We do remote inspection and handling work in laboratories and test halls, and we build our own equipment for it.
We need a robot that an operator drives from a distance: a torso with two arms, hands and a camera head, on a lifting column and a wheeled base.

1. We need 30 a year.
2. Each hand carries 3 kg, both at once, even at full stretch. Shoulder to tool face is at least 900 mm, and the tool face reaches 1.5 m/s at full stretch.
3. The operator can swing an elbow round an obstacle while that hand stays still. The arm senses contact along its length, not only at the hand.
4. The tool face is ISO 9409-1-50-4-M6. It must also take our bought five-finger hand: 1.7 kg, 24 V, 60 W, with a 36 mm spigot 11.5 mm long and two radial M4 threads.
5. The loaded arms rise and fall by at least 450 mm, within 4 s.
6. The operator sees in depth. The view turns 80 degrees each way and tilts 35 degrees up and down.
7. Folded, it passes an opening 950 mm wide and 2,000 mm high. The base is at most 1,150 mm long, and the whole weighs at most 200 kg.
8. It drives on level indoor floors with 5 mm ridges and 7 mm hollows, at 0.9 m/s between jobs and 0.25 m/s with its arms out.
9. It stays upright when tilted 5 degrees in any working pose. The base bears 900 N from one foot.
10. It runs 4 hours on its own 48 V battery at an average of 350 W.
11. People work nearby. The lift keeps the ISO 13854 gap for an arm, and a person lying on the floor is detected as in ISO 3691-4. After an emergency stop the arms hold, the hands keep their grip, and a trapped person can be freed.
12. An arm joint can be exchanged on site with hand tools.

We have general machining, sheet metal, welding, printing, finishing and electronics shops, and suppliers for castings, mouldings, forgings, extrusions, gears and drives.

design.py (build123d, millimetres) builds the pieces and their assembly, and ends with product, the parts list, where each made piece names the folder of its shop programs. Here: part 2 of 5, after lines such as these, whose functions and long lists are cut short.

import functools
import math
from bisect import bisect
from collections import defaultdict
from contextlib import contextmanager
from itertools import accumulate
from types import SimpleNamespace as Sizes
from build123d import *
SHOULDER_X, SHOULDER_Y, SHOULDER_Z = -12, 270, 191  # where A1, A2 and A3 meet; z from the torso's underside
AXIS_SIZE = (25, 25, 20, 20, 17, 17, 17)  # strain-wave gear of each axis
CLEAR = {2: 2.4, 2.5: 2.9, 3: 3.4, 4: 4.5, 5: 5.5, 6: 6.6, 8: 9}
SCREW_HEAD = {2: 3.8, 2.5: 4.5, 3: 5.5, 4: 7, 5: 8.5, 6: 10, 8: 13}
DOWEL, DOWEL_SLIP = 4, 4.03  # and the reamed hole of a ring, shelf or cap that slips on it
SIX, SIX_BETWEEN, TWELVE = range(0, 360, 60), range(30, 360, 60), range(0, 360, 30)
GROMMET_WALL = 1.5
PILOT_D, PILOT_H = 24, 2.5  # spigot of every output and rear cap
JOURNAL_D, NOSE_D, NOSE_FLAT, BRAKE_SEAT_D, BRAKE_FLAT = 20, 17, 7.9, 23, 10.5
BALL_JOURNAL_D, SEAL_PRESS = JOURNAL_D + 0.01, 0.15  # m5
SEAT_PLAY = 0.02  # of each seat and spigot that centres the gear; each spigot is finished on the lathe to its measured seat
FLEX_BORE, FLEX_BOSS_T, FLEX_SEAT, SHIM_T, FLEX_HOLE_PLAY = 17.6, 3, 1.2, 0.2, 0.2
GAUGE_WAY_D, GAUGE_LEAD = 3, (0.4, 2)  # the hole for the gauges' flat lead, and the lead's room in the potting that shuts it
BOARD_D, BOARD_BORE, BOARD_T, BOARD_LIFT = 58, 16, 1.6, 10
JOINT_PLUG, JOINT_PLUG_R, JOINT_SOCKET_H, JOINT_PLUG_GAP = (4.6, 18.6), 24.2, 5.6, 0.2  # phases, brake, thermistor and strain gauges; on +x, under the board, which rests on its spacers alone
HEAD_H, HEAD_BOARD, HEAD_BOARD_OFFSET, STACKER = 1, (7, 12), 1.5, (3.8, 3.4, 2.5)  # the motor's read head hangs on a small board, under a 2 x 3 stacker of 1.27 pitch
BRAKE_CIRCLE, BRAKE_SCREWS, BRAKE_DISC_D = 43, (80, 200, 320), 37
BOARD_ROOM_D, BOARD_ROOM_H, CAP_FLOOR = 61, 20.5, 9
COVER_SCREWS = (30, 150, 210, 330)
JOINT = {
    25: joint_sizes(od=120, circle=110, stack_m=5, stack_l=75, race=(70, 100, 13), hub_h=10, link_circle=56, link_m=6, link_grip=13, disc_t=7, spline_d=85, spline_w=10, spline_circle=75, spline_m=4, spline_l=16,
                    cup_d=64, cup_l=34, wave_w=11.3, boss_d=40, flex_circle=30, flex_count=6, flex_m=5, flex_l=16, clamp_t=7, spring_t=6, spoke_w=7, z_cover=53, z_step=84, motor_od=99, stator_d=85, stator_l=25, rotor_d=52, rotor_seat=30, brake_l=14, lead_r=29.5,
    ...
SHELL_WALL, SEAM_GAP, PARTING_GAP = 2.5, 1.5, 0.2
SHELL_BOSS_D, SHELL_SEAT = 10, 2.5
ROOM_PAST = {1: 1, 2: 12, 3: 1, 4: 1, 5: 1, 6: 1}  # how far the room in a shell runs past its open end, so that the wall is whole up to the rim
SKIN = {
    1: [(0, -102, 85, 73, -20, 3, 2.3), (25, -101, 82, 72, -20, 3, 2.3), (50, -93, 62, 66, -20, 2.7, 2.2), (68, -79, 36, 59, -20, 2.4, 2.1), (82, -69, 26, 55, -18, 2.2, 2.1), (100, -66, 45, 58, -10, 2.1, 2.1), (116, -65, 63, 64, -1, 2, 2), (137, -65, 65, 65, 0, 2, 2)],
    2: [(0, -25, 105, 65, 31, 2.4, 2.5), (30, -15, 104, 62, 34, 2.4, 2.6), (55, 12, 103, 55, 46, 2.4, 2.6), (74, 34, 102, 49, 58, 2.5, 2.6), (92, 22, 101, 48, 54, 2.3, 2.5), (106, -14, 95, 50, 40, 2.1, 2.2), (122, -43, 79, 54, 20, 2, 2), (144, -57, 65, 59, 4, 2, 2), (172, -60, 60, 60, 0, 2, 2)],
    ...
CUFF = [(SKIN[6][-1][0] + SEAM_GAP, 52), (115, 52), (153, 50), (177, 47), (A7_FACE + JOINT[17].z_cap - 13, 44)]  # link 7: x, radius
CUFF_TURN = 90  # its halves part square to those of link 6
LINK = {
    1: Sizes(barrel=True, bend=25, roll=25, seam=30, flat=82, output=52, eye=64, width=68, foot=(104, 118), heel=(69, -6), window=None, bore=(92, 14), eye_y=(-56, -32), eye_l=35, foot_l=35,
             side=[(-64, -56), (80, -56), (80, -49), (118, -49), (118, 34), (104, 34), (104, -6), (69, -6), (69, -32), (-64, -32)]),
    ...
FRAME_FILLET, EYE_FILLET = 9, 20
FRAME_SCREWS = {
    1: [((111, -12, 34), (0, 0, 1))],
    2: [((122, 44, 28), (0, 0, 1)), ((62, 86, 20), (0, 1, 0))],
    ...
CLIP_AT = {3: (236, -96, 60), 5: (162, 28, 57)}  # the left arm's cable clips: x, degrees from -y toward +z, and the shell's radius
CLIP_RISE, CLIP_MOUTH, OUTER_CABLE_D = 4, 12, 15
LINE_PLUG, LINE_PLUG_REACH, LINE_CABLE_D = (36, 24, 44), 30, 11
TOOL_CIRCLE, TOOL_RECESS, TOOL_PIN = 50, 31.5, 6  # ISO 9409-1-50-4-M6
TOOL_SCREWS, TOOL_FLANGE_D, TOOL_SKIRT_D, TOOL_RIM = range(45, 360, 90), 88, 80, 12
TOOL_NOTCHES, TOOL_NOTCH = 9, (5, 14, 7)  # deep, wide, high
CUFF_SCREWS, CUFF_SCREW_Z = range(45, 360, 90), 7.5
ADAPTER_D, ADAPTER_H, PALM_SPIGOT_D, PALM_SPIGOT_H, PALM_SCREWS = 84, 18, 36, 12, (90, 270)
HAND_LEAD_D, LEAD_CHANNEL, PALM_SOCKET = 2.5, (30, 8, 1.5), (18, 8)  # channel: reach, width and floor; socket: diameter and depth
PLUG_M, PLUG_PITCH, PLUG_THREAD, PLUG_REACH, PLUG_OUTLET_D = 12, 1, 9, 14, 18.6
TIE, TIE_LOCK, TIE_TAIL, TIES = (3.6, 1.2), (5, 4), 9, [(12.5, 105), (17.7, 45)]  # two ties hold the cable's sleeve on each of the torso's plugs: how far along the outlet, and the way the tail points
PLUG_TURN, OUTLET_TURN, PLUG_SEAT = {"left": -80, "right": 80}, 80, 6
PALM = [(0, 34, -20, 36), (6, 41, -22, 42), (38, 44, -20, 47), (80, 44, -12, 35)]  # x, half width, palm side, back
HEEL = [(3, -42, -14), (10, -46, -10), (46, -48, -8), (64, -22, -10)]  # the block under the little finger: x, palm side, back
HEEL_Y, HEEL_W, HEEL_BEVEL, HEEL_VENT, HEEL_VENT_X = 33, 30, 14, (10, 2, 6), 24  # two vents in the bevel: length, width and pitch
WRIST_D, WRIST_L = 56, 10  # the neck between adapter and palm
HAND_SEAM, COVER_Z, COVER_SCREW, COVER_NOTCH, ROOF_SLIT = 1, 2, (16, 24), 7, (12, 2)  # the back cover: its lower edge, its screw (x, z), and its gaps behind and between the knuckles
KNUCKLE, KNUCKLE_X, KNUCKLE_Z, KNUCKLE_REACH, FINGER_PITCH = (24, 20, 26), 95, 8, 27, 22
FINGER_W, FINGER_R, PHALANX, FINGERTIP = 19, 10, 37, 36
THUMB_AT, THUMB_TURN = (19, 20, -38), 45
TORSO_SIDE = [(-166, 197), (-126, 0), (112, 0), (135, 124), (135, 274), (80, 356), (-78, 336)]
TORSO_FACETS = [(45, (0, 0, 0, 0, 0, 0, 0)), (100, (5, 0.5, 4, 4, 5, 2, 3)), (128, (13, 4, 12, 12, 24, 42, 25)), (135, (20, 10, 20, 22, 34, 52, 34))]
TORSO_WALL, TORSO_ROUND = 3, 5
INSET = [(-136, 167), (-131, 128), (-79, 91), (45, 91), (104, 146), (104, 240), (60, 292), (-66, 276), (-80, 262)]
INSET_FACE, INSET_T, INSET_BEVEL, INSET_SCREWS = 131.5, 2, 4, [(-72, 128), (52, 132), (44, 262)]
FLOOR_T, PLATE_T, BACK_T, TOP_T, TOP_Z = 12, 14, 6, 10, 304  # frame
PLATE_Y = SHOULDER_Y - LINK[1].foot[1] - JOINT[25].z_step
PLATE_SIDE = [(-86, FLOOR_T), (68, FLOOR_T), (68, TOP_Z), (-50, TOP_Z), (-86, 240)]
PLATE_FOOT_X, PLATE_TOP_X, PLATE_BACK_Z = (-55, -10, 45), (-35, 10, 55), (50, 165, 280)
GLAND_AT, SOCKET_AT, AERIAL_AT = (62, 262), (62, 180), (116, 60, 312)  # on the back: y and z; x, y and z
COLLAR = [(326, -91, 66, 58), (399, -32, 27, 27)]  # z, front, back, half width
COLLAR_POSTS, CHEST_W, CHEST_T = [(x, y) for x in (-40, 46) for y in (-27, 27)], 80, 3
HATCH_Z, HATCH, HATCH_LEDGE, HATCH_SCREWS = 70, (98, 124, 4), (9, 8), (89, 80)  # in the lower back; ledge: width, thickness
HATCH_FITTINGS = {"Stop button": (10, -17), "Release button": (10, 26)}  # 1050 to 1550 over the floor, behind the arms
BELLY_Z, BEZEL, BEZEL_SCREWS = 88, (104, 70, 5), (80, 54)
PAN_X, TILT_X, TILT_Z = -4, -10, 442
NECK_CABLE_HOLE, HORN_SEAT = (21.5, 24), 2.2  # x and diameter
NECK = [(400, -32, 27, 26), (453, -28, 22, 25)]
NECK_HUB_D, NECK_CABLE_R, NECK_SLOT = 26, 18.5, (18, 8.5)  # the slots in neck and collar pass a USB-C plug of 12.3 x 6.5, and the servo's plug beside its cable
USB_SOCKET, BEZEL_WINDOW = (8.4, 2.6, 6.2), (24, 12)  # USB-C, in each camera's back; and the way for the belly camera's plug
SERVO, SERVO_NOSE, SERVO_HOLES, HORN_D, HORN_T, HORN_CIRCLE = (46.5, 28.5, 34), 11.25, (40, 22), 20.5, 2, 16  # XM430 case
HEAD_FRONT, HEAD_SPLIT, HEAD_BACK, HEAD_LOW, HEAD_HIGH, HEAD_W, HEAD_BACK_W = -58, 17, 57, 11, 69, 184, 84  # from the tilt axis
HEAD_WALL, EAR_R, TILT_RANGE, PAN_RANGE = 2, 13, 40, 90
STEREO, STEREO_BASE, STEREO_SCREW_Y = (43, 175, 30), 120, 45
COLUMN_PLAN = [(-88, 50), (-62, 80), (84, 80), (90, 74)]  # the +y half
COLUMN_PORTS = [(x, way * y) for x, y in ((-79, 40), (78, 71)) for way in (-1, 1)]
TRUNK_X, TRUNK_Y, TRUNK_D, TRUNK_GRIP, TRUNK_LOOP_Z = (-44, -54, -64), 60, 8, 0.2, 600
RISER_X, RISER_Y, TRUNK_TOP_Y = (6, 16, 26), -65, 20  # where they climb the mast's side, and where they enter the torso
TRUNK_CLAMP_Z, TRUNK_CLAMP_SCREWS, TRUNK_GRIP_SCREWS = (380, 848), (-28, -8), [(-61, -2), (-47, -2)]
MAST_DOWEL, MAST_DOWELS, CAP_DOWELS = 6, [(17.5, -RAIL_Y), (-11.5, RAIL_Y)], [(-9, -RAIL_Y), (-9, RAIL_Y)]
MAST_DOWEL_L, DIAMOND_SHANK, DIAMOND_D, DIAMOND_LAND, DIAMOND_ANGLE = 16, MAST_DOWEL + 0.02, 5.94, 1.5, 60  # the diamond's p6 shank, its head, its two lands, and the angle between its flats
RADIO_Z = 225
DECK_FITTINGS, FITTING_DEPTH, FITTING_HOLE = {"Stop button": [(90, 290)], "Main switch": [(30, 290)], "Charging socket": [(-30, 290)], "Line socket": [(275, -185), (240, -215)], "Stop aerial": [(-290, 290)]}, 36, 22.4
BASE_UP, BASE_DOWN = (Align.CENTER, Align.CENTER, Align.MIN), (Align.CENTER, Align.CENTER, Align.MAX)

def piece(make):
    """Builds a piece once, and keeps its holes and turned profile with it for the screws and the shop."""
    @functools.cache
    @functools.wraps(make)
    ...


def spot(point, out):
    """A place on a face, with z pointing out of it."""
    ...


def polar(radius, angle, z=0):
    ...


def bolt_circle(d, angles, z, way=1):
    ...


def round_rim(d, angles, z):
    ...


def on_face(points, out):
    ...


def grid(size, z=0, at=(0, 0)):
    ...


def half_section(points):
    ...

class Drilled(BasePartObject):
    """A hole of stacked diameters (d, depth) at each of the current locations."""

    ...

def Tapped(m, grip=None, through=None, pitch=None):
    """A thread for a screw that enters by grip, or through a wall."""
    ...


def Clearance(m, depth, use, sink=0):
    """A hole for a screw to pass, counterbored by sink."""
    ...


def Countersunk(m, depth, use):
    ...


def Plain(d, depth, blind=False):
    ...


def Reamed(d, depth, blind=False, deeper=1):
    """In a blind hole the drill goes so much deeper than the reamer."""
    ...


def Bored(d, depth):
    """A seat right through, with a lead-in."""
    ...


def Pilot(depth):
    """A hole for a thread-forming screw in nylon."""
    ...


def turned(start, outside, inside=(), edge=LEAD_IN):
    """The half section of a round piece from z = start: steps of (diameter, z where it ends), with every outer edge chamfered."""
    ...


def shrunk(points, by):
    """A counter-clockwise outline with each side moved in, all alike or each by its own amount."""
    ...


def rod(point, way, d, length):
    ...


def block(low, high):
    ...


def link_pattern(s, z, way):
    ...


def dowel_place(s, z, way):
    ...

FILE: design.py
@piece
def make_stacker():
    """Its soldered feet are left out"""
    with BuildPart() as stacker:
        Box(*STACKER, align=BASE_UP)
    return stacker.part


@piece
def make_lip_seal(bore, od, width):
    """Its open side, at z = 0, faces the grease."""
    lip, seat = bore / 2, (od + SEAL_PRESS) / 2
    with BuildPart() as seal:
        revolve(half_section([(od / 2 - 0.4, 0), (seat, 0.4), (seat, width), (lip + 1, width), (lip, 1.4), (lip, 1), (lip + 1, 0.6), (lip + 1.5, width - 1), (od / 2 - 1, width - 1), (od / 2 - 1, 0)]), Axis.Z)
    return seal.part


@piece
def make_potting():
    """It fills the hole in the motor housing's wall round the gauges' flat lead, so no grease reaches motor and brake."""
    s = JOINT[17]
    with BuildPart() as potting:
        with BuildSketch():
            Circle(GAUGE_WAY_D / 2 - 0.02)
            Rectangle(*GAUGE_LEAD, mode=Mode.SUBTRACT)
        extrude(amount=s.z_wall - s.z_motor)
    return potting.part


@piece
def make_circular_spline(size):
    s = JOINT[size]
    back = s.z_spline + s.spline_w
    with BuildPart() as spline:
        revolve(turned(s.z_spline, [(s.spline_d, back)], [(s.cup_d + 4 + SEAT_PLAY, s.z_spline + 1.8), (s.cup_d + 0.4, back)], edge=0.4), Axis.Z)
        with bolt_circle(s.spline_circle, TWELVE, back):
            Clearance(s.spline_m, s.spline_w, "spline")
    return spline.part


@piece
def make_flexspline(size):
    s = JOINT[size]
    with BuildPart() as cup:
        revolve(half_section([(s.cup_d / 2 - 0.6, s.z_wave), (s.cup_d / 2, s.z_wave), (s.cup_d / 2, s.z_flex - 1.9), (s.boss_d / 2, s.z_flex - 1.9), (s.boss_d / 2, s.z_flex - 0.2), (s.boss_d / 2 - 0.2, s.z_flex),
                              (FLEX_BORE / 2, s.z_flex), (FLEX_BORE / 2, s.z_flex - FLEX_BOSS_T), (s.cup_d / 2 - 0.6, s.z_flex - FLEX_BOSS_T)]), Axis.Z)
        with bolt_circle(s.flex_circle, s.flex_screws, s.z_flex):
            Plain(s.flex_m + FLEX_HOLE_PLAY, FLEX_BOSS_T)
    return cup.part


@piece
def make_friction_shim(size):
    """Diamond-coated foil under the flexspline's boss: with it, the screws carry the joint's peak torque."""
    s = JOINT[size]
    with BuildPart() as shim:
        with BuildSketch(Plane.XY.offset(s.z_flex)):
            Circle(s.boss_d / 2 - 0.1)
            Circle(FLEX_BORE / 2, mode=Mode.SUBTRACT)
            with PolarLocations(s.flex_circle / 2, s.flex_count):
                Circle(CLEAR[s.flex_m] / 2, mode=Mode.SUBTRACT)
        extrude(amount=SHIM_T)
    return shim.part


@piece
def make_grommet(hole, length):
    """A rubber sleeve with a collar, laid round the cable and pushed into its hole; its slit is left out"""
    with BuildPart() as grommet:
        revolve(turned(-length, [(hole + 0.2, 0), (hole + 2 * GROMMET_WALL, GROMMET_WALL)], [(hole - 2 * GROMMET_WALL, GROMMET_WALL)], edge=0.4), Axis.Z)
    return grommet.part


def d_bore(d, flat):
    with BuildSketch() as bore:
        Circle(d / 2)
        split(bisect_by=Plane.YZ.offset(flat), keep=Keep.BOTTOM)
    return bore.face()


@piece
def make_wave_generator(size):
    """A one-piece cam in its flexible bearing; the shaft's ground nose centres it."""
    s = JOINT[size]
    with BuildPart() as wave:
        revolve(turned(s.z_wave, [(s.cup_d - 1.6, s.z_wave + s.wave_w)]), Axis.Z)
        extrude(d_bore(NOSE_D + SEAT_PLAY, NOSE_FLAT + 0.02), s.z_rear, dir=(0, 0, 1), mode=Mode.SUBTRACT)
    return wave.part


@piece
def make_stator(size):
    """The lamination stack, with potted end turns on both sides and a thermistor in them; the gauges' flat lead lies in its key notch."""
    s = JOINT[size]
    end = s.z_stator + s.stator_l
    with BuildPart() as stator:
        revolve(turned(s.z_stator, [(s.stator_d, end - 3), (s.stator_d - 4, end)], [(s.rotor_d + 3, s.z_stator + 3), (s.rotor_d + 1, end - 3), (s.rotor_d + 3, end)]), Axis.Z)
        add(block((s.gauge_r - 0.5, -GAUGE_WAY_D / 2, s.z_stator), (s.stator_d, GAUGE_WAY_D / 2, end)), mode=Mode.SUBTRACT)
    return stator.part


@piece
def make_rotor(size):
    s = JOINT[size]
    with BuildPart() as rotor:
        revolve(turned(s.z_stator + 3, [(s.rotor_d, s.z_brake - 4)], [(s.rotor_seat + 0.04, s.z_brake - 4)]), Axis.Z)
    return rotor.part


@piece
def make_brake(size):
    s = JOINT[size]
    with BuildPart() as brake:
        revolve(turned(s.z_brake, [(s.stator_d - 8, s.z_back)], [(29, s.z_brake + 1.8), (BRAKE_DISC_D + 1, s.z_brake + 4.2), (29, s.z_back)], edge=0.3), Axis.Z)
        for half, low in ((4, s.z_brake), (JOINT_PLUG[1] / 2 + 0.2, s.z_back - 1)):  # the leads' way, and the plug's seat
            add(block((BRAKE_DISC_D / 2 + 1.7, -half, low), (s.stator_d, half, s.z_back)), mode=Mode.SUBTRACT)
        with bolt_circle(BRAKE_CIRCLE, BRAKE_SCREWS, s.z_back):
            Tapped(3, through=6.2)
    return brake.part


@piece
def make_brake_disc():
    """It slides on the shaft's flat, so the armature presses it against the counter plate and both faces bite."""
    with BuildPart() as disc:
        revolve(turned(1, [(27, 2), (BRAKE_DISC_D, 4), (27, 8)], edge=0.3), Axis.Z)
        extrude(d_bore(BRAKE_SEAT_D + 0.04, BRAKE_FLAT + 0.02), 8, dir=(0, 0, 1), mode=Mode.SUBTRACT)
    return disc.part


@piece
def make_encoder_ring(seat, low, top, track):
    """A hub with a magnet track on top. It slides on the shaft or tube until it meets a gauge that stands on the brake housing, and a set screw holds it there."""
    with BuildPart() as ring:
        revolve(turned(low, [(track + 4, top)], [(seat + 0.03, top)], edge=0.2), Axis.Z)
        with round_rim(track + 4, [180], (low + top) / 2):
            Tapped(2, through=(track + 4 - seat) / 2 + 0.2)
    return ring.part


@piece
def make_spacer():
    with BuildPart() as spacer:
        revolve(turned(0, [(5, BOARD_LIFT)], [(2.7, BOARD_LIFT)], edge=0.2), Axis.Z)
    return spacer.part


@piece
def make_dowel(d, length):
    with BuildPart() as dowel:
        revolve(turned(0, [(d, length)], edge=d / 10), Axis.Z)
    return dowel.part


@piece
def make_diamond_pin():
    """A locating pin whose head is relieved along x and bears on two lands across that"""
    slope = math.tan(math.radians(DIAMOND_ANGLE / 2))
    narrow = (DIAMOND_LAND + math.sqrt(DIAMOND_D ** 2 - DIAMOND_LAND ** 2) * slope) / 2
    with BuildPart() as pin:
        revolve(turned(0, [(DIAMOND_D, MAST_DOWEL_L / 2), (DIAMOND_SHANK, MAST_DOWEL_L)], edge=MAST_DOWEL / 10), Axis.Z)
        with BuildSketch():
            Circle(MAST_DOWEL)
            Polygon((narrow, 0), (0, narrow / slope), (-narrow, 0), (0, -narrow / slope), align=None, mode=Mode.SUBTRACT)
        extrude(amount=MAST_DOWEL_L / 2, mode=Mode.SUBTRACT)
    return pin.part


@piece
def make_screw(standard, m, length):
    tip = [(0, -length), (m * 0.39, -length), (m / 2, m * 0.11 - length)]
    head, socket = {
        "ISO4762": lambda: ([(m / 2, 0), (SCREW_HEAD[m] / 2, 0), (SCREW_HEAD[m] / 2, 0.9 * m), (SCREW_HEAD[m] / 2 - 0.1 * m, m), (0, m)], {2: 1.5, 2.5: 2, 3: 2.5, 8: 6}.get(m, m - 1)),
        "ISO7380": lambda: ([(m / 2, 0), (0.9 * m, 0), (0.9 * m, 0.1 * m), (0.7 * m, 0.38 * m), (0.42 * m, 0.55 * m), (0, 0.55 * m)], 0.64 * m),
        "ISO10642": lambda: ([(m / 2, -0.62 * m), (1.12 * m, 0), (0, 0)], 0.66 * m),
        "TAPPING": lambda: ([(m / 2, 0), (2.75, 0), (2.75, 1.4), (1.8, 2.4), (0, 2.4)], 2),
    }[standard]()
    with BuildPart() as screw:
        revolve(half_section(([(0, -length), (0.3, -length), (m / 2, 2.3 - length)] if standard == "TAPPING" else tip) + head), Axis.Z)
        with BuildSketch(Plane.XY.offset(head[-1][1])):
            RegularPolygon(socket / 2, 6, major_radius=False)
        extrude(amount=-0.45 * m, mode=Mode.SUBTRACT)
    return screw.part


# ================================================================ Links
def bend_place(link):
    """The bend joint's own axes in a link."""
    return Plane((0, LINK[link].output, 0), x_dir=(1, 0, 0), z_dir=(0, -1, 0)).location


def roll_place(link):
    """The roll joint's own axes in a link: links 3, 5 and 7 carry its housing, the others its output."""
    if link in (3, 5):
        return Plane((LINK[link].foot[1] + JOINT[LINK[link].roll].z_cap, 0, 0), x_dir=(0, 1, 0), z_dir=(-1, 0, 0)).location
    return Plane((LINK[min(link, 6)].foot[1], 0, 0), x_dir=(0, 1, 0), z_dir=(1, 0, 0)).location


def flipped(v):
    v = Vector(v)
    return Vector(v.X, v.Y, -v.Z)


def inner_corners(outline):
    """The obtuse inside corners of a counter-clockwise outline."""
    points = [Vector(p) for p in outline]
    return [b for a, b, c in zip(points[-1:] + points, points, points[1:] + points[:1]) if (b - a).cross(c - b).Z < 0 and (b - a).dot(c - b) > 0]


@piece
def make_link_frame(link):
    """One bracket from the bend joint (its eye) to the roll joint (its foot)"""
    f = LINK[link]
    bend, roll, (inner, outer), (low, high) = JOINT[f.bend], JOINT[f.roll], f.foot, f.eye_y
    with BuildPart() as frame:
        with BuildSketch() as side:
            Polygon(*f.side, align=None)
            if corners := [v for v in side.vertices() if any((Vector(v) - c).length < 0.01 for c in inner_corners(f.side))]:
                fillet(corners, FRAME_FILLET)
        extrude(amount=f.eye + 1, both=True)
        with BuildSketch(Plane.XZ) as plan:
            Circle(f.eye)
            Rectangle(outer + 1, f.width, align=(Align.MIN, Align.CENTER))
            fillet(plan.vertices().filter_by(lambda v: 0 < v.X < f.eye), EYE_FILLET)
            if f.window:
                with Locations(((f.window[0] + f.window[1]) / 2, 0)):
                    SlotOverall(f.window[1] - f.window[0], f.window[2], mode=Mode.SUBTRACT)
        extrude(amount=100, both=True, mode=Mode.INTERSECT)
        with BuildSketch(Plane.YZ.offset(inner - 1)):
            Rectangle(f.width, f.width + 2, align=(Align.MIN if f.barrel else Align.MAX, Align.CENTER))
            Circle(f.width / 2, mode=Mode.SUBTRACT)
        extrude(amount=outer - inner + 2, mode=Mode.SUBTRACT)
        with Locations(bend_place(link)):
            if f.barrel:
                with Locations(spot((0, 0, bend.z_step), (0, 0, -1))):
                    Bored(bend.motor_od + 0.05, high - low)
                with bolt_circle(bend.circle, SIX_BETWEEN, bend.z_step + high - low):
                    Clearance(bend.stack_m, high - low, "eye")
            else:
                Bored(PILOT_D, high - low)
                with link_pattern(bend, low - high, -1):
                    Clearance(bend.link_m, high - low, "eye")
                with dowel_place(bend, 0, 1):
                    Reamed(DOWEL, high - low)
        with Locations(Plane((outer, 0, 0), x_dir=(0, 1, 0), z_dir=(1, 0, 0))):
            heel = f.heel[0] if f.heel else inner
            Bored(PILOT_D, outer - heel)
            long = [a for a in SIX_BETWEEN if f.heel and polar(1, a).X * math.copysign(1, f.heel[1]) > 0.1]
            for angles, seat, use in ((long, heel, "heel"), ([a for a in SIX_BETWEEN if a not in long], inner, "foot")):
                if angles:
                    with bolt_circle(roll.link_circle, angles, seat - outer, -1):
                        Clearance(roll.link_m, outer - seat, use)
            with dowel_place(roll, 0, 1):
                in_heel = bool(f.heel) and f.barrel
                Reamed(DOWEL, 9 if in_heel else outer - inner, blind=in_heel)
        if f.bore:
            with on_face([(f.bore[0], back := min(y for x, y in f.side if x == outer), 0)], (0, -1, 0)):
                Plain(f.bore[1], f.heel[1] - back)
        with Locations(*(spot(side(p), side(out)) for p, out in FRAME_SCREWS[link] for side in (Vector, flipped))):
            Tapped(3, 5.5)
    return frame.part


def blend(rows, step):
    """Rows at even steps, on curves that pass through the given ones and never overshoot them."""
    spans = [math.hypot(b[0] - a[0], max(abs(v - u) for u, v in zip(a[1:4], b[1:4]))) for a, b in zip(rows, rows[1:])]
    rates = [[(v - u) / h for u, v in zip(a, b)] for a, b, h in zip(rows, rows[1:], spans)]
    slopes = [rates[0], *([2 * p * q / (p + q) if p * q > 0 else 0 for p, q in zip(a, b)] for a, b in zip(rates, rates[1:])), rates[-1]]
    out, count = [], round(sum(spans) / step)
    for i in range(count + 1):
        s, k = i * sum(spans) / count, 0
        while k < len(spans) - 1 and s > spans[k]:
            s, k = s - spans[k], k + 1
        t, h = s / spans[k], spans[k]
        out.append([(1 + 2 * t) * (1 - t) ** 2 * a + t * (1 - t) ** 2 * h * p + t * t * (3 - 2 * t) * b + t * t * (t - 1) * h * q for a, b, p, q in zip(rows[k], rows[k + 1], slopes[k], slopes[k + 1])])
    return out


def nose(row):
    """Rows that close a link round its bend axis."""
    _, y0, y1, h, crest, n0, n1 = row
    out = []
    for rise in (0.08, 0.2, 0.35, 0.5, 0.65, 0.8, 0.9, 0.97):
        c = math.sqrt(1 - rise * rise)
        out.append((-h * c, crest + (y0 - crest) * (1 - c ** n0) ** (1 / n0), crest + (y1 - crest) * (1 - c ** n1) ** (1 / n1), h * rise, crest, n0 - (n0 - 2) * c * c / 2, n1 - (n1 - 2) * c * c / 2))
    return out


def inset(rows, wall, past):
    """The rows of the room inside a wall; it runs past the open end."""
    fine, out = blend(rows, 0.5), []
    for x, _, _, _, crest, n0, n1 in blend(rows, 6):
        near = [(r, math.sqrt(wall ** 2 - (r[0] - x) ** 2)) for r in fine if abs(r[0] - x) < wall]
        out.append((x, max(r[1] + w for r, w in near), min(r[2] - w for r, w in near), min(r[3] - w for r, w in near), crest, n0, n1))
    return [*out[:-1], (out[-1][0] + past, *out[-1][1:])]


def arch(x, y0, y1, h, crest, n0, n1, foot):
    """Half a section across x: an arch over the parting plane, closed by a line at z = foot."""
    fine = []
    for k in range(201):
        c, s = math.cos(k * math.pi / 200), abs(math.sin(k * math.pi / 200))
        n, reach = (n1, y1 - crest) if c > 0 else (n0, y0 - crest)
        fine.append(Vector(x, crest + reach * abs(c) ** (2 / n), foot + (h - foot) * (s ** (2 / n) if 0 < k < 200 else 0)))
    run = [0, *accumulate((b - a).length for a, b in zip(fine, fine[1:]))]
    spots = [(bisect(run, s := run[-1] * k / 12) - 1, s) for k in range(1, 12)]
    points = [fine[0], *(fine[i] + (fine[i + 1] - fine[i]) * ((s - run[i]) / (run[i + 1] - run[i])) for i, s in spots), fine[-1]]
    ways = [Vector(0, 0, way * min(run[-1] / 12, 2 * h)) for way in (1, -1)]
    return Wire([Edge.make_spline(points, ways, parameters=list(range(13)), scale=False), Edge.make_line(fine[-1], fine[0])])


@functools.cache
def skin(link, wall=0):
    """The upper half of a link's outer body or, with a wall, of the room inside it."""
    f, rows = LINK[link], inset(SKIN[link], wall, ROOM_PAST[link]) if wall else SKIN[link]
    body = Solid.make_loft([arch(*r, -PARTING_GAP if wall else PARTING_GAP) for r in blend([*nose(rows[0]), *rows], 8)])
    if f.barrel:
        return body - block((-100, f.seam - wall, -5), (f.flat, 150, 100))
    return body - block((-100, -150, -5), (f.flat, f.seam + SEAM_GAP + wall, 100))


def shell_screws(link):
    """Where the upper half shell's screws meet a frame, a housing or the tool flange, with z pointing out."""
    def rim(place, d, angles, z):
        return [at for at in (place * p for p in round_rim(d, angles, z).local_locations) if at.position.Z > 0]
    places = [spot(p, out) for p, out in FRAME_SCREWS.get(link, [])]
    if link in (1, 3, 6):
        s = JOINT[LINK[link].bend]
        places += rim(bend_place(link), s.od, COVER_SCREWS[1:3], s.z_cover)
    if link in (3, 5, 7):
        s = JOINT[AXIS_SIZE[link - 1]]
        places += rim(roll_place(link), s.od, COVER_SCREWS, s.z_cover)
    if link == 7:
        places += rim(roll_place(link), TOOL_SKIRT_D, CUFF_SCREWS, s.z_rear + CUFF_SCREW_Z)
    return places


def clip_place(link, side):
    x, angle, radius = CLIP_AT[link]
    out = Vector(0, -1, 0).rotate(Axis.X, -angle if side == "left" else angle)
    return Plane(Vector(x, 0, 0) + out * (radius + CLIP_RISE), x_dir=(1, 0, 0), z_dir=out).location


def shell_bosses(link):
    return [rod(at.position, Plane(at).z_dir, SHELL_BOSS_D, 80) for at in shell_screws(link)]


def shell_holes(link):
    with Locations(*(at * Pos(0, 0, 80) for at in shell_screws(link))):
        Clearance(3, 81, "shell", sink=80 - SHELL_SEAT)


@piece
def make_link_shell(link, half=1):
    """Half of a link's cover; half -1 is the mirror image."""
    f = LINK[link]
    with BuildPart() as shell:
        if half < 0:
            add(make_link_shell(link).mirror(Plane.XY))
        else:
            add(skin(link) - skin(link, SHELL_WALL).cut(*shell_bosses(link)))
            add(rod((0, f.seam - 5, 0), (0, 1, 0), JOINT[f.bend].od + 2.6, 12), mode=Mode.SUBTRACT)
            if link == 1:
                split(bisect_by=Plane.YZ.offset(SHOULDER_Y - TORSO_FACETS[-1][0] - 1), keep=Keep.BOTTOM)
            shell_holes(link)
    return shell.part


@piece
def make_cuff_shell():
    """Half of the cover of link 7."""
    def half_body(wall):
        ends = (CUFF[0][0] - bool(wall), CUFF[-1][0] + bool(wall))
        curve = [(x, r - wall, 0) for x, r in [(ends[0], CUFF[0][1]), *CUFF[1:-1], (ends[1], CUFF[-1][1])]]
        rim = Wire([Edge.make_spline(curve), *Wire.make_polygon([curve[-1], (ends[1], 0, 0), (ends[0], 0, 0), curve[0]], close=False).edges()])
        return Solid.revolve(Face(rim).rotate(Axis.X, -90), 360, Axis.X)
    with BuildPart() as shell:
        add(half_body(0) - half_body(SHELL_WALL).cut(*shell_bosses(7)))
        split(bisect_by=Plane.XY.offset(PARTING_GAP))
        shell_holes(7)
    return shell.part


@piece
def make_cable_clip(link):
    """A saddle, bonded to the shell; the hand's cable is pushed in through the mouth of its hoop, and slides there."""
    with BuildPart() as clip:
        with BuildSketch(Plane.YZ):
            with Locations((0, -6)):
                Rectangle(40, 9, align=(Align.CENTER, Align.MIN))
            with Locations((0, 3 + OUTER_CABLE_D / 2)):
                RectangleRounded(OUTER_CABLE_D + 8, OUTER_CABLE_D + 8, 5)
                Circle(OUTER_CABLE_D / 2 + 1.5, mode=Mode.SUBTRACT)
                Rectangle(CLIP_MOUTH, OUTER_CABLE_D, align=(Align.CENTER, Align.MIN), mode=Mode.SUBTRACT)
            with Locations((0, -CLIP_AT[link][2] - CLIP_RISE)):
                Circle(CLIP_AT[link][2] + 0.05, mode=Mode.SUBTRACT)
        extrude(amount=10, both=True)
    return clip.part


# ================================================================ Tool flange and hands
def tool_notch():
    with BuildSketch() as notch:
        with PolarLocations(TOOL_FLANGE_D / 2 - TOOL_NOTCH[0], 1, -CUFF_TURN):
            RectangleRounded(20, TOOL_NOTCH[1], 3.2, align=(Align.MIN, Align.CENTER))
    return notch.face()


@piece
def make_tool_flange():
    """The notched bright ring at the end of the arm; its face is ISO 9409-1-50-4-M6."""
    s = JOINT[17]
    with BuildPart() as flange:
        revolve(turned(s.z_rear, [(TOOL_SKIRT_D, s.z_cap - TOOL_RIM), (TOOL_FLANGE_D, s.z_cap)], [(BOARD_ROOM_D, s.z_cap - CAP_FLOOR), (TOOL_RECESS, s.z_cap)]), Axis.Z)
        with BuildSketch(Plane.XY.offset(s.z_cap)):
            with PolarLocations(0, TOOL_NOTCHES):
                add(tool_notch())
        extrude(amount=-TOOL_NOTCH[2], mode=Mode.SUBTRACT)
        with bolt_circle(s.rear_circle, s.cap_screws, s.z_cap):
            Clearance(3, s.z_cap - s.z_rear, "cap", sink=3.2)
        with bolt_circle(TOOL_CIRCLE, TOOL_SCREWS, s.z_cap):
            Tapped(6, through=CAP_FLOOR)
        with bolt_circle(TOOL_CIRCLE, [-CUFF_TURN], s.z_cap):
            Reamed(TOOL_PIN, CAP_FLOOR)
        with round_rim(TOOL_SKIRT_D, CUFF_SCREWS, s.z_rear + CUFF_SCREW_Z):
            Tapped(3, 5.5)
    return flange.part


def lead_channel():
    """In the adapter, from the socket's hole to the middle"""
    reach, width, _ = LEAD_CHANNEL
    with BuildSketch() as channel:
        SlotOverall(reach, width, align=(Align.MAX, Align.CENTER))
    return channel.face()


@piece
def make_hand_adapter():
    """The black ring between the tool flange and the palm. The hand's cable ends in its side; a lead goes on under the palm's spigot, and its spare length lies in the middle."""
    floor, wall = ADAPTER_H - PALM_SPIGOT_H, (ADAPTER_D - PALM_SPIGOT_D) / 2
    with BuildPart() as adapter:
        revolve(turned(-4, [(TOOL_RECESS - 0.03, 0), (ADAPTER_D, ADAPTER_H)], [(20, floor), (PALM_SPIGOT_D + 0.04, ADAPTER_H)]), Axis.Z)
        with bolt_circle(TOOL_CIRCLE, TOOL_SCREWS, ADAPTER_H):
            Clearance(6, ADAPTER_H, "tool", sink=6.5)
        with bolt_circle(TOOL_CIRCLE, [0], ADAPTER_H):
            Reamed(TOOL_PIN, ADAPTER_H)
        with round_rim(ADAPTER_D, PALM_SCREWS, ADAPTER_H - PALM_SPIGOT_H / 2):
            Countersunk(4, wall + 0.3, "palm")
        with round_rim(ADAPTER_D, [180], ADAPTER_H / 2):
            Tapped(PLUG_M, PLUG_THREAD, pitch=PLUG_PITCH)
        extrude(Plane.XY.offset(LEAD_CHANNEL[2]) * lead_channel(), ADAPTER_H, dir=(0, 0, 1), mode=Mode.SUBTRACT)
    return adapter.part


@piece
def make_cable_plug():
    """An angled M12 plug; the cable leaves along x."""
    with BuildPart() as plug:
        revolve(turned(-PLUG_THREAD, [(PLUG_M, 0), (16, 4), (19, PLUG_REACH + 10)]), Axis.Z)
        add(rod((0, 0, PLUG_REACH), (1, 0, 0), PLUG_OUTLET_D, 20))
    return plug.part


@piece
def make_cable_tie():
    """Drawn tight round a plug's outlet, with its lock and the cut tail along x."""
    width, t = TIE
    with BuildPart() as tie:
        Cylinder(PLUG_OUTLET_D / 2 + t, width)
        with Locations((PLUG_OUTLET_D / 2, 0, 0)):
            Box(TIE_LOCK[1], TIE_LOCK[0], width + 1, align=(Align.MIN, Align.CENTER, Align.CENTER))
            Box(TIE_LOCK[1] + TIE_TAIL, t, width, align=(Align.MIN, Align.CENTER, Align.CENTER))
        Cylinder(PLUG_OUTLET_D / 2, width, mode=Mode.SUBTRACT)
    return tie.part


def palm_section(x, half, low, high, y=0):
    return Face(Wire.make_polygon([(x, y + way * w, z) for way in (1, -1) for w, z in [(half - 5, low), (half, low + 5), (half, high - half / 4), (half * 2 / 3, high)][::way]]))


def finger_roots(side):
    """Where each finger's first axis stands in the palm: x along the finger, z to its back."""
    way = 1 if side == "right" else -1
    thumb = Plane((THUMB_AT[0], way * THUMB_AT[1], THUMB_AT[2]), x_dir=(0, 0, -1), z_dir=(-1, 0, 0)).location * Rot(0, 0, -way * THUMB_TURN)
    return [Pos(KNUCKLE_X, way * FINGER_PITCH * (1.5 - k), KNUCKLE_Z) for k in range(4)] + [thumb]


def screw_socket(d, depth):
    """One of the bought hand's own screws, sunk at each of the current locations."""
    Drilled([(d, depth), (d / 2.5, depth + 1)], kind="plain")

@piece
def make_palm(side):
    """Of the bought hand: x runs to the fingers, z to the back."""
    way, seat = 1 if side == "right" else -1, KNUCKLE[2] / 2 + 0.2
    roof, lug = KNUCKLE_Z + seat, THUMB_AT[0] - seat
    with BuildPart() as palm:
        loft([palm_section(*row) for row in PALM], ruled=True)
        with BuildPart(mode=Mode.SUBTRACT):
            add(block((0, -50, COVER_Z), (PALM[-1][0], 50, COVER_Z + HAND_SEAM)))
            loft([palm_section(x, half - HAND_SEAM, low, high) for x, half, low, high in PALM], ruled=True, mode=Mode.SUBTRACT)
        with Locations(*((PALM[-1][0], y, KNUCKLE_Z) for y in (-PALM[-1][1], PALM[-1][1]))):
            Box(2 * COVER_NOTCH, 2 * COVER_NOTCH, KNUCKLE[2], mode=Mode.SUBTRACT)
        with on_face([(COVER_SCREW[0], way * (PALM[1][1] + 2), COVER_SCREW[1])], (0, way, 0)):
            screw_socket(7, 3)
        loft([palm_section(x, HEEL_W / 2, low, high, -way * HEEL_Y) for x, low, high in HEEL], ruled=True)
        bevel = Plane((HEEL_VENT_X, -way * (HEEL_Y + (HEEL_W - HEEL_BEVEL) / 2), HEEL[2][1] + HEEL_BEVEL / 2), x_dir=(1, 0, 0), z_dir=(0, -way, -1))
        with Locations(bevel):
            Box(2 * HEEL[-1][0], 2 * HEEL_BEVEL, HEEL_BEVEL, align=BASE_UP, mode=Mode.SUBTRACT)
        with BuildSketch(bevel), GridLocations(0, HEEL_VENT[2], 1, 2):
            SlotOverall(*HEEL_VENT[:2])
        extrude(amount=-2, mode=Mode.SUBTRACT)
        with BuildSketch(Plane.XZ):
            Polygon((PALM[-1][0] - 10, roof), (KNUCKLE_X + 11, roof), (KNUCKLE_X + 11, roof + 4.5), (PALM[-1][0], PALM[-1][3] - 2), (PALM[-1][0] - 10, PALM[-1][3] - 2), align=None)
        extrude(amount=PALM[-1][1] - 6, both=True)
        with Locations((KNUCKLE_X + 11, 0, roof)), GridLocations(0, FINGER_PITCH, 1, 3):
            Box(2 * ROOF_SLIT[0], ROOF_SLIT[1], KNUCKLE[2], mode=Mode.SUBTRACT)
        add(rod((0, 0, 0), (-1, 0, 0), WRIST_D, WRIST_L))
        add(rod((-WRIST_L, 0, 0), (-1, 0, 0), PALM_SPIGOT_D, PALM_SPIGOT_H - 0.5))
        add(rod((0.5 - WRIST_L - PALM_SPIGOT_H, 0, 0), (1, 0, 0), *PALM_SOCKET), mode=Mode.SUBTRACT)  # the hand's own socket is at the floor of this recess
        with BuildSketch(Plane.YZ.offset(1)):
            with Locations((way * THUMB_AT[1], THUMB_AT[2] + 13)):
                SlotCenterToCenter(26, 18, rotation=90)
        extrude(amount=lug - 1)
        with Locations(*(root * Pos(0, 0, seat) * Rot(180, 0, 0) for root in finger_roots(side))):
            Plain(8.1, 3.7)
        with Locations(Plane(origin=(0, 0, 0), x_dir=(0, 1, 0), z_dir=(1, 0, 0))), round_rim(PALM_SPIGOT_D, PALM_SCREWS, -WRIST_L - PALM_SPIGOT_H / 2):
            Tapped(4, through=8)
    return palm.part


def finger_tongue(reach):
    """The end of a finger link that carries the next."""
    with BuildSketch(Plane.XZ) as tongue:
        with Locations((reach - FINGER_R / 2 - 2.5, 0)):
            Rectangle(FINGER_R + 5, 2 * FINGER_R - 4)
        with Locations((reach, 0)):
            Circle(FINGER_R - 1)
            Circle(2.55, mode=Mode.SUBTRACT)
    return tongue.sketch


def finger_fork():
    """The end of a finger link that turns on the last."""
    add(rod((0, -FINGER_W / 2, 0), (0, 1, 0), 2 * FINGER_R, FINGER_W))
    add(block((-FINGER_R, -5.1, -FINGER_R - 1), (FINGER_R, 5.1, FINGER_R + 1)), mode=Mode.SUBTRACT)
    add(rod((0, -FINGER_W / 2 - 0.8, 0), (0, 1, 0), 5, FINGER_W + 1.6))


@piece
def make_knuckle():
    with BuildPart() as knuckle:
        Box(*KNUCKLE)
        chamfer(knuckle.edges().filter_by(Axis.Z), 3)
        add(rod((0, 0, KNUCKLE[2] / 2), (0, 0, 1), 8, 3.5))
        extrude(finger_tongue(KNUCKLE_REACH).rotate(Axis.Y, 90), 5, both=True)
    return knuckle.part


@piece
def make_phalanx():
    with BuildPart() as phalanx:
        Box(PHALANX - FINGER_R - 1.5, FINGER_W, 2 * FINGER_R + 1, align=(Align.MIN, Align.CENTER, Align.CENTER))
        chamfer(phalanx.edges().filter_by(Axis.X), 2)
        with Locations((PHALANX / 2, 0, -FINGER_R - 0.5)), GridLocations(0, FINGER_W / 3, 1, 2):
            Box(PHALANX, HAND_SEAM, HAND_SEAM, mode=Mode.SUBTRACT)  # between the ribs of its grip
        finger_fork()
        extrude(finger_tongue(PHALANX), 5, both=True)
    return phalanx.part


def fingertip_section(x):
    taper = max(x - 14, 0) / (FINGERTIP - 14)
    with BuildSketch(Plane.YZ.offset(x)) as section:
        RectangleRounded(FINGER_W - 7 * taper ** 2, 2 * FINGER_R + 1 - 11 * taper ** 2, 3)
    return section.sketch


@piece
def make_last_phalanx():
    with BuildPart() as phalanx:
        loft([fingertip_section(x) for x in (0, 14, FINGERTIP - 12)], ruled=True)
        with on_face(grid((0, 7), -FINGER_R - 0.5, (FINGERTIP / 2, 0)), (0, 0, -1)):
            screw_socket(4, 1.5)
        finger_fork()
    return phalanx.part


@piece
def make_finger_pad():
    with BuildPart() as pad:
        loft([fingertip_section(x) for x in (FINGERTIP - 12, FINGERTIP - 6, FINGERTIP)])
        fillet(pad.edges().group_by(Axis.X)[-1], 2)
        with BuildSketch(Plane.XZ):  # the groove down its face
            Polygon((FINGERTIP - 12, -FINGER_R), (FINGERTIP, -FINGER_R), (FINGERTIP, -3.5), (FINGERTIP - 12, 1.6 - FINGER_R), align=None)
        extrude(amount=HAND_SEAM / 2, both=True, mode=Mode.SUBTRACT)
    return pad.part


# ================================================================ Torso
def side_face(points, y):
    return Face(Wire.make_polygon([(x, y, z) for x, z in points]))


def across(points, y0, y1):
    """A side outline drawn out across the robot."""
    return Solid.extrude(side_face(points, y0), (0, y1 - y0, 0))


def torso_body(wall=0):
    """The left half of the faceted torso or, with a wall, of the room inside it."""
    levels = [(-PARTING_GAP if wall else PARTING_GAP, TORSO_FACETS[0][1]), *((y - wall * (y > TORSO_FACETS[0][0]), by) for y, by in TORSO_FACETS)]
    body = Solid.make_loft([side_face(shrunk(TORSO_SIDE, [b + wall for b in by]), -y).outer_wire() for y, by in levels], ruled=True)
    if wall:
        return body
    return body.fillet(TORSO_ROUND, [e for e in body.edges() if abs(e.position_at(0).Y - e.position_at(1).Y) > 1])


def facet_place(k, z):
    """The middle of a facet at this height: x along the side profile, z out of it."""
    (x0, z0), (x1, z1) = TORSO_SIDE[k:k + 2]
    along = Vector(x1 - x0, 0, z1 - z0).normalized()
    return Plane((x0 + (x1 - x0) * (z - z0) / (z1 - z0), 0, z), x_dir=along, z_dir=along.rotate(Axis.Y, 90)).location


def belly_place():
    return facet_place(0, BELLY_Z)


def hatch_place():
    return facet_place(2, HATCH_Z)


def hatch_block(margin, depth):
    """The hatch's outline with a margin, from outside to this depth."""
    with BuildSketch(Plane(hatch_place()).offset(-depth)) as outline:
        RectangleRounded(HATCH[0] + 2 * margin, HATCH[1] + 2 * margin, 12 + margin)
    return Solid.extrude(outline.sketch.face(), Plane(hatch_place()).z_dir * (depth + 1))


@piece
def make_torso_shell(side):
    recess = INSET_FACE - INSET_T
    with BuildPart() as shell:
        if side == "right":
            add(make_torso_shell("left").mirror(Plane.XZ))
        else:
            pads = [across(shrunk(INSET, -1.5 - INSET_BEVEL), TORSO_WALL - recess, -150), rod((AERIAL_AT[0], -AERIAL_AT[1], AERIAL_AT[2]), (0, 0, -1), 15, 24)]
            pads += [rod((x, -PLATE_Y, z), (0, -1, 0), 11, 60) for x, z in INSET_SCREWS]
            pads += [rod((belly_place() * Pos(p)).position, -Plane(belly_place()).z_dir, 8, 11) for p in grid(BEZEL_SCREWS)]
            pads += [hatch_block(TORSO_WALL, HATCH[2] + HATCH_LEDGE[1])]
            add(torso_body() - torso_body(TORSO_WALL).cut(*pads))
            add(pads[1])
            add([hatch_block(0, HATCH[2]), hatch_block(-HATCH_LEDGE[0], 20)], mode=Mode.SUBTRACT)
            with Locations(hatch_place()), on_face(grid(HATCH_SCREWS, -HATCH[2]), (0, 0, 1)):
                Pilot(HATCH_LEDGE[1])
            loft([side_face(shrunk(INSET, -0.5 - wider), -y) for wider, y in ((0, recess), (0, INSET_FACE), (INSET_BEVEL, INSET_FACE + INSET_BEVEL))], ruled=True, mode=Mode.SUBTRACT)
            add(block((COLUMN_PLAN[0][0] - 1, -COLUMN_PLAN[1][1] - 1, -1), (COLUMN_PLAN[-1][0] + 1, 1, 10)), mode=Mode.SUBTRACT)
            add(block((-50, -36, TOP_Z + TOP_T + 5), (56, 1, 400)), mode=Mode.SUBTRACT)
            with Locations(belly_place()):
                Box(97, 32, 40, mode=Mode.SUBTRACT)
                with on_face(grid(BEZEL_SCREWS), (0, 0, 1)):
                    Pilot(9)
            with on_face([(SHOULDER_X, -INSET_FACE, SHOULDER_Z)], (0, -1, 0)):
                Plain(JOINT[25].od + 4, 8)
            with on_face([(x, -INSET_FACE, z) for x, z in INSET_SCREWS], (0, -1, 0)):
                Plain(CLEAR[4], INSET_FACE - PLATE_Y)
            for y, z in (GLAND_AT, SOCKET_AT):
                add(rod((TORSO_SIDE[3][0] + 1, -y, z), (-1, 0, 0), 23, PLUG_SEAT))
                with on_face([(TORSO_SIDE[3][0] + 1, -y, z)], (1, 0, 0)):
                    Plain(PLUG_M + 0.4, 10)
            with on_face([(AERIAL_AT[0], -AERIAL_AT[1], AERIAL_AT[2])], (0, 0, 1)):
                Drilled([(7, 9), (4, 24)], kind="plain")
    return shell.part


@piece
def make_torso_hatch():
    """It carries the stop and the release button, and opens the way to the junction box and the torso's plugs"""
    length, width, t = HATCH
    fall = TORSO_FACETS[1][1][2] * (width / 2 - TORSO_FACETS[0][0]) / (TORSO_FACETS[1][0] - TORSO_FACETS[0][0])
    with BuildPart() as hatch:
        with BuildSketch(Plane.YZ):
            Polygon(*((way * y, z) for way in (1, -1) for y, z in [(width / 2, -t), (width / 2, -fall), (TORSO_FACETS[0][0], 0)][::way]), align=None)
        extrude(amount=length / 2, both=True)
        with BuildSketch():
            RectangleRounded(length - 1, width - 1, 11.5)
        extrude(amount=-t, mode=Mode.INTERSECT)
        with on_face(grid(HATCH_SCREWS), (0, 0, 1)):
            Clearance(3, t, "hatch", sink=1.5)
        with on_face([(x, y, 0) for x, y in HATCH_FITTINGS.values()], (0, 0, 1)):
            Plain(FITTING_HOLE, t)
    return hatch.part


@piece
def make_torso_inset():
    """The dark panel round each shoulder; its outline lies in x and y."""
    with BuildPart() as panel:
        with BuildSketch() as outline:
            Polygon(*INSET, align=None)
            fillet(outline.vertices(), 6)
            with Locations((SHOULDER_X, SHOULDER_Z)):
                Circle(JOINT[25].od / 2 + 1.5, mode=Mode.SUBTRACT)
        extrude(amount=INSET_T)
        with on_face([(x, z, INSET_T) for x, z in INSET_SCREWS], (0, 0, 1)):
            Plain(CLEAR[4], INSET_T)
    return panel.part


def frustum(rows, wall=0):
    """A body through level rectangles (z, front, back, half width)."""
    return Solid.make_loft([Wire.make_polygon([(a + wall, wall - w, z), (b - wall, wall - w, z), (b - wall, w - wall, z), (a + wall, w - wall, z)]) for z, a, b, w in rows], ruled=True)


@piece
def make_collar():
    """The dark cone under the neck, which runs on down the chest; the neck turns in it."""
    top, plate = COLLAR[1][0], TOP_Z + TOP_T
    under, over = shrunk(TORSO_SIDE, -0.3), shrunk(TORSO_SIDE, -0.3 - CHEST_T)
    with BuildPart() as collar:
        cone = frustum(COLLAR)
        add(cone.fillet(6, cone.edges().group_by(Axis.Z)[1]))
        add(frustum(COLLAR, 3.5) & block((-200, -100, 0), (200, 100, top - 5)), mode=Mode.SUBTRACT)
        toward = (Vector(over[-1]) - Vector(over[0])).normalized()
        add(across([tuple(Vector(p) + toward * s)[:2] for p, s in ((under[0], 9), (over[0], 14), (over[-1], 4), (under[-1], 4))], -CHEST_W / 2, CHEST_W / 2))
        add(across(under, -100, 100), mode=Mode.SUBTRACT)
        for x, y in COLLAR_POSTS:
            add(rod((x, y, plate), (0, 0, 1), 8, top - plate) & (frustum(COLLAR, 2.5) + block((-100, -50, plate), (100, 50, COLLAR[0][0]))))
        with on_face([(x, y, plate) for x, y in COLLAR_POSTS], (0, 0, -1)):
            Pilot(12)
        with on_face([(PAN_X, 0, top)], (0, 0, 1)):
            Plain(NECK_HUB_D + 0.6, 6)
        with BuildSketch(Plane.XY.offset(top)):
            with Locations((PAN_X, 0)):
                SlotArc(Edge.make_circle(NECK_CABLE_R + 1, start_angle=-PAN_RANGE, end_angle=PAN_RANGE), NECK_SLOT[1])
        extrude(amount=-6, mode=Mode.SUBTRACT)
    return collar.part


@piece
def make_belly_bezel():
    """A dark frame with a pocket for the belly camera."""
    length, width, proud = BEZEL
    with BuildPart() as bezel:
        Box(length, width, proud, align=BASE_UP)
        chamfer(bezel.edges().filter_by(Axis.Z), 6)
        chamfer(bezel.edges().group_by(Axis.Z)[-1], 2)
        Box(95.5, 30.5, 24, align=BASE_DOWN)
        add(block((-45.3, -12.8, proud - 26), (45.3, 12.8, proud)), mode=Mode.SUBTRACT)
        with on_face(grid(BEZEL_SCREWS, proud), (0, 0, 1)):
            Clearance(3, proud, "bezel", sink=2.5)
        with on_face(grid((45, 0), -24), (0, 0, -1)):
            Clearance(3, 3, "camera")
        with BuildSketch(Plane.XY.offset(-24)):
            RectangleRounded(*BEZEL_WINDOW, 3)
        extrude(amount=3, mode=Mode.SUBTRACT)
    return bezel.part


@piece
def make_belly_camera():
    with BuildPart() as camera:
        with BuildSketch():
            SlotOverall(90, 25)
        extrude(amount=25)
        with on_face([(x, 0, 25) for x in (-32, -17, 4, 33)], (0, 0, 1)):
            Plain(9, 1)
        with on_face(grid((45, 0)), (0, 0, -1)):
            Tapped(3, through=4.5)
        with BuildSketch():
            SlotOverall(*USB_SOCKET[:2])
        extrude(amount=USB_SOCKET[2], mode=Mode.SUBTRACT)
    return camera.part


@piece
def make_torso_floor():
    """It closes the column, and carries the shoulder plates"""
    with BuildPart() as floor:
        with BuildSketch():
            with Locations(((COLUMN_PLAN[0][0] + COLUMN_PLAN[-1][0]) / 2, 0)):
                RectangleRounded(COLUMN_PLAN[-1][0] - COLUMN_PLAN[0][0], 2 * COLUMN_PLAN[1][1], 5)
            with Locations((TRUNK_X[1], TRUNK_TOP_Y)):
                RectangleRounded(36, 26, 8, mode=Mode.SUBTRACT)
        extrude(amount=FLOOR_T)
        with on_face([(x, y, FLOOR_T) for x, y in TRUNK_GRIP_SCREWS], (0, 0, 1)):
            Tapped(4, through=FLOOR_T)
        with on_face([(x, y, FLOOR_T) for x, y in COLUMN_PORTS], (0, 0, 1)):
            Clearance(8, FLOOR_T, "column")
        with on_face([(x, way * (PLATE_Y - PLATE_T / 2), 0) for x in PLATE_FOOT_X for way in (-1, 1)], (0, 0, -1)):
            Clearance(6, FLOOR_T, "plate", sink=6.5)
        box_threads("Junction box", FLOOR_T, FLOOR_T)
    return floor.part


@piece
def make_shoulder_plate():
    """Its outline lies in x and y, its faces at z = 0 and PLATE_T; left and right are the same piece"""
    s, middle = JOINT[25], PLATE_T / 2
    with BuildPart() as plate:
        with BuildSketch() as outline:
            Polygon(*PLATE_SIDE, align=None)
            with Locations((SHOULDER_X, 68)):
                RectangleRounded(100, 50, 12, mode=Mode.SUBTRACT)
        extrude(amount=PLATE_T)
        with Locations((SHOULDER_X, SHOULDER_Z)):
            with on_face([(0, 0, PLATE_T)], (0, 0, 1)):
                Bored(s.motor_od + 0.05, PLATE_T)
            with on_face([(0, 0, 0)], (0, 0, -1)):
                Bored(s.motor_od + 0.05, 1)
            with bolt_circle(s.circle, SIX, PLATE_T):
                Plain(CLEAR[s.stack_m], PLATE_T)
        with on_face([(x, z, PLATE_T) for x, z in INSET_SCREWS], (0, 0, 1)):
            Tapped(4, through=PLATE_T)
        with on_face([(x, FLOOR_T, middle) for x in PLATE_FOOT_X], (0, -1, 0)):
            Tapped(6, 14.5)
        with on_face([(x, TOP_Z, middle) for x in PLATE_TOP_X], (0, 1, 0)):
            Tapped(5, 10)
        with on_face([(PLATE_SIDE[1][0], z, middle) for z in PLATE_BACK_Z], (1, 0, 0)):
            Tapped(5, 10)
    return plate.part


@piece
def make_back_plate():
    """It lies in y and z of the torso, which are its x and y"""
    with BuildPart() as plate:
        with BuildSketch():
            with Locations((0, PLATE_BACK_Z[1])):
                RectangleRounded(2 * PLATE_Y, PLATE_BACK_Z[2] - PLATE_BACK_Z[0] + 30, 6)
            with Locations((0, 112)):
                RectangleRounded(80, 96, 15, mode=Mode.SUBTRACT)
        extrude(amount=BACK_T)
        with on_face([(way * (PLATE_Y - PLATE_T / 2), z, BACK_T) for z in PLATE_BACK_Z for way in (-1, 1)], (0, 0, 1)):
            Clearance(5, BACK_T, "back")
        with Locations(Pos(0, RADIO_Z) * Rot(0, 0, 90)):
            box_threads("Radio", BACK_T, BACK_T)
    return plate.part


def servo_holes(z):
    return grid(SERVO_HOLES, z, (SERVO_NOSE - SERVO[0] / 2, 0))


@piece
def make_top_plate():
    """It ties the shoulder plates, and carries the pan servo and the collar"""
    front, back = PLATE_SIDE[3][0], PLATE_SIDE[2][0]
    with BuildPart() as plate:
        with BuildSketch():
            with Locations(((front + back) / 2, 0)):
                RectangleRounded(back - front, 2 * PLATE_Y, 6)
            with Locations((NECK_CABLE_HOLE[0], 0)):
                Circle(NECK_CABLE_HOLE[1] / 2, mode=Mode.SUBTRACT)
        extrude(amount=TOP_T)
        with on_face([(x, way * (PLATE_Y - PLATE_T / 2), TOP_T) for x in PLATE_TOP_X for way in (-1, 1)], (0, 0, 1)):
            Clearance(5, TOP_T, "top")
        with on_face([(x, y, 0) for x, y in COLLAR_POSTS], (0, 0, -1)):
            Clearance(3, TOP_T, "collar")
        with Locations((PAN_X, 0)), on_face(servo_holes(0), (0, 0, -1)):
            Clearance(2.5, TOP_T, "servo", sink=2)
    return plate.part


@piece
def make_line_plug():
    """A rectangular angled plug; the cable leaves along x."""
    with BuildPart() as plug:
        Box(*LINE_PLUG, align=BASE_UP)
        fillet(plug.edges(), 2)
        add(rod((0, 0, 0), (0, 0, -1), PLUG_M, PLUG_THREAD + 5))
    return plug.part


@piece
def make_thin_nut(m, across_flats, height):
    with BuildPart() as nut:
        with BuildSketch():
            RegularPolygon(across_flats / 2, 6, major_radius=False)
            Circle(m / 2, mode=Mode.SUBTRACT)
        extrude(amount=height)
    return nut.part


@piece
def make_insert():
    with BuildPart() as insert:
        revolve(turned(-8, [(7, 0)], [(6, 0)], edge=0.1), Axis.Z)
    return insert.part


@piece
def make_aerial():
    with BuildPart() as aerial:
        revolve(turned(-6, [(6, 0), (11, 16), (8, 20), (10, 98)]), Axis.Z)
        fillet(aerial.edges().group_by(Axis.Z)[-1], 1)
    return aerial.part


# ================================================================ Neck and head
@piece
def make_servo_case():
    """z is the output's axis; the case lies between z = 0 and its height."""
    length, width, height = SERVO
    with BuildPart() as case:
        with Locations((SERVO_NOSE - length / 2, 0)):
            Box(length, width, height, align=BASE_UP)
        chamfer(case.edges().filter_by(Axis.Z), 1.2)
        with on_face([(0, 0, height)], (0, 0, 1)):
            Plain(8.1, height)
        with on_face(servo_holes(0), (0, 0, -1)):
            Tapped(2.5, through=5.5)
        with on_face([(-28, width / 2, height / 2 + way * 6) for way in (-1, 1)], (0, 1, 0)):
            Tapped(2.5, through=5.5)
    return case.part


@piece
def make_servo_horn(idler):
    height = SERVO[2]
    with BuildPart() as horn:
        revolve(turned(-HORN_T if idler else 4, [(HORN_D, -0.1)] * idler + [(8, height + 0.1), (HORN_D, height + HORN_T)], edge=0.2), Axis.Z)
        for z, way in [(height + HORN_T, 1)] + [(-HORN_T, -1)] * idler:
            with bolt_circle(HORN_CIRCLE, range(0, 360, 90), z, way):
                Tapped(2, through=HORN_T - 0.1)
    return horn.part


def pan_servo_place():
    return Pos(PAN_X, 0, TOP_Z + TOP_T)


def tilt_servo_place():
    return Plane((TILT_X, SERVO[2] / 2, TILT_Z), x_dir=(0, 0, 1), z_dir=(0, -1, 0)).location


@piece
def make_neck():
    """Its hub reaches down to the pan servo; the tilt servo stands in it."""
    horn, foot, top = TOP_Z + TOP_T + SERVO[2] + HORN_T, NECK[0][0], NECK[1][0]
    case_front, flare = TILT_X - SERVO[1] / 2, math.radians(TILT_RANGE + 2)
    with BuildPart() as neck:
        body = frustum(NECK)
        add(body.fillet(2, body.edges().group_by(Axis.Z)[1]))
        add(rod((PAN_X, 0, horn), (0, 0, 1), NECK_HUB_D, foot - horn))
        add(block((case_front, -SERVO[2] / 2 - 0.3, foot + 3), (NECK[1][2] - 2.5, SERVO[2] / 2 + 0.3, top + 1)), mode=Mode.SUBTRACT)
        with BuildSketch(Plane.XZ):
            with Locations((TILT_X, TILT_Z)):
                r = EAR_R + 1.2
                Circle(r)
                edge, reach = (r * math.cos(flare), -r * math.sin(flare)), (r * math.cos(flare) + 40 * math.sin(flare), 40 * math.cos(flare) - r * math.sin(flare))
                Polygon((-edge[0], edge[1]), edge, reach, (-reach[0], reach[1]), align=None)
        notch = extrude(amount=40, both=True, mode=Mode.PRIVATE)
        add(notch - block((-60, -SERVO[2] / 2 + 1, 0), (60, SERVO[2] / 2 - 1, 600)), mode=Mode.SUBTRACT)
        with on_face([(PAN_X, 0, foot + 3)], (0, 0, 1)):
            Plain(NECK_HUB_D - 5, foot + 3 - horn - HORN_SEAT)
        with Locations((PAN_X, 0)), bolt_circle(HORN_CIRCLE, range(0, 360, 90), horn + HORN_SEAT):
            Clearance(2, HORN_SEAT, "horn")
        with BuildSketch(Plane.XY.offset(foot)), Locations((PAN_X + NECK_CABLE_R, 0)):
            RectangleRounded(*NECK_SLOT[::-1], 2)
        extrude(amount=3, mode=Mode.SUBTRACT)
        with on_face([(case_front - 10, way * 6, TILT_Z - 28) for way in (-1, 1)], (-1, 0, 0)):
            Clearance(2.5, 10, "servo", sink=6)
    return neck.part


def head_section(x, width, low, high, wall=0):
    with BuildSketch(Plane.YZ.offset(x)) as section:
        Polygon(*shrunk([(-width / 2, low + 12), (-width / 2 + 12, low), (width / 2 - 12, low), (width / 2, low + 12), (width / 2, high - 8), (width / 2 - 8, high), (-width / 2 + 8, high), (-width / 2, high - 8)], wall), align=None)
        fillet(section.vertices(), 8 - wall)
    return section.sketch


def neck_opening():
    return block((-34, -28, 0), (44, 28, HEAD_LOW + 4))


@piece
def make_head_shell():
    """Its origin is on the tilt axis; two ears reach down to the servo."""
    face, middle, horn = HEAD_FRONT + 4 + STEREO[0], (HEAD_LOW + HEAD_HIGH) / 2 + 1, SERVO[2] / 2 + HORN_T
    with BuildPart() as shell:
        extrude(head_section(HEAD_FRONT, HEAD_W, HEAD_LOW, HEAD_HIGH), HEAD_SPLIT - HEAD_FRONT, dir=(1, 0, 0))
        fillet(shell.edges().group_by(Axis.X)[0], 1)
        extrude(head_section(HEAD_FRONT, HEAD_W, HEAD_LOW, HEAD_HIGH, HEAD_WALL), HEAD_SPLIT - HEAD_FRONT, dir=(1, 0, 0), mode=Mode.SUBTRACT)
        add(neck_opening(), mode=Mode.SUBTRACT)
        for way in (-1, 1):
            add(rod((0, way * horn, 0), (0, way, 0), 2 * EAR_R, 6))
            add(across([(-EAR_R, 0), (EAR_R, 0), (EAR_R, HEAD_LOW + 8), (-EAR_R, HEAD_LOW + 8)], way * horn, way * (horn + 6)))
            add(across([(-EAR_R, HEAD_LOW + 1), (EAR_R, HEAD_LOW + 1), (EAR_R, HEAD_LOW + 8), (-EAR_R, HEAD_LOW + 8)], way * horn, way * 36))
            add(across([(face, HEAD_LOW + 1), (face + 4, HEAD_LOW + 1), (face + 4, HEAD_HIGH - 1), (face, HEAD_HIGH - 1)], way * (STEREO_SCREW_Y - 6), way * (STEREO_SCREW_Y + 6)))
            add(across([(HEAD_SPLIT - 14, HEAD_HIGH - 14), (HEAD_SPLIT, HEAD_HIGH - 14), (HEAD_SPLIT, HEAD_HIGH - 1), (HEAD_SPLIT - 14, HEAD_HIGH - 1)], way * 22, way * 32))
            with on_face([(x, way * (horn + 6), 0) for x in (-HORN_CIRCLE / 2, HORN_CIRCLE / 2)], (0, way, 0)):
                Clearance(2, 6, "ear", sink=2.8)
        with on_face([(face + 4, way * STEREO_SCREW_Y, middle) for way in (-1, 1)], (1, 0, 0)):
            Clearance(3, 4, "camera")
        with on_face([(HEAD_SPLIT, way * 27, HEAD_HIGH - 9) for way in (-1, 1)], (1, 0, 0)):
            Pilot(10)
    return shell.part
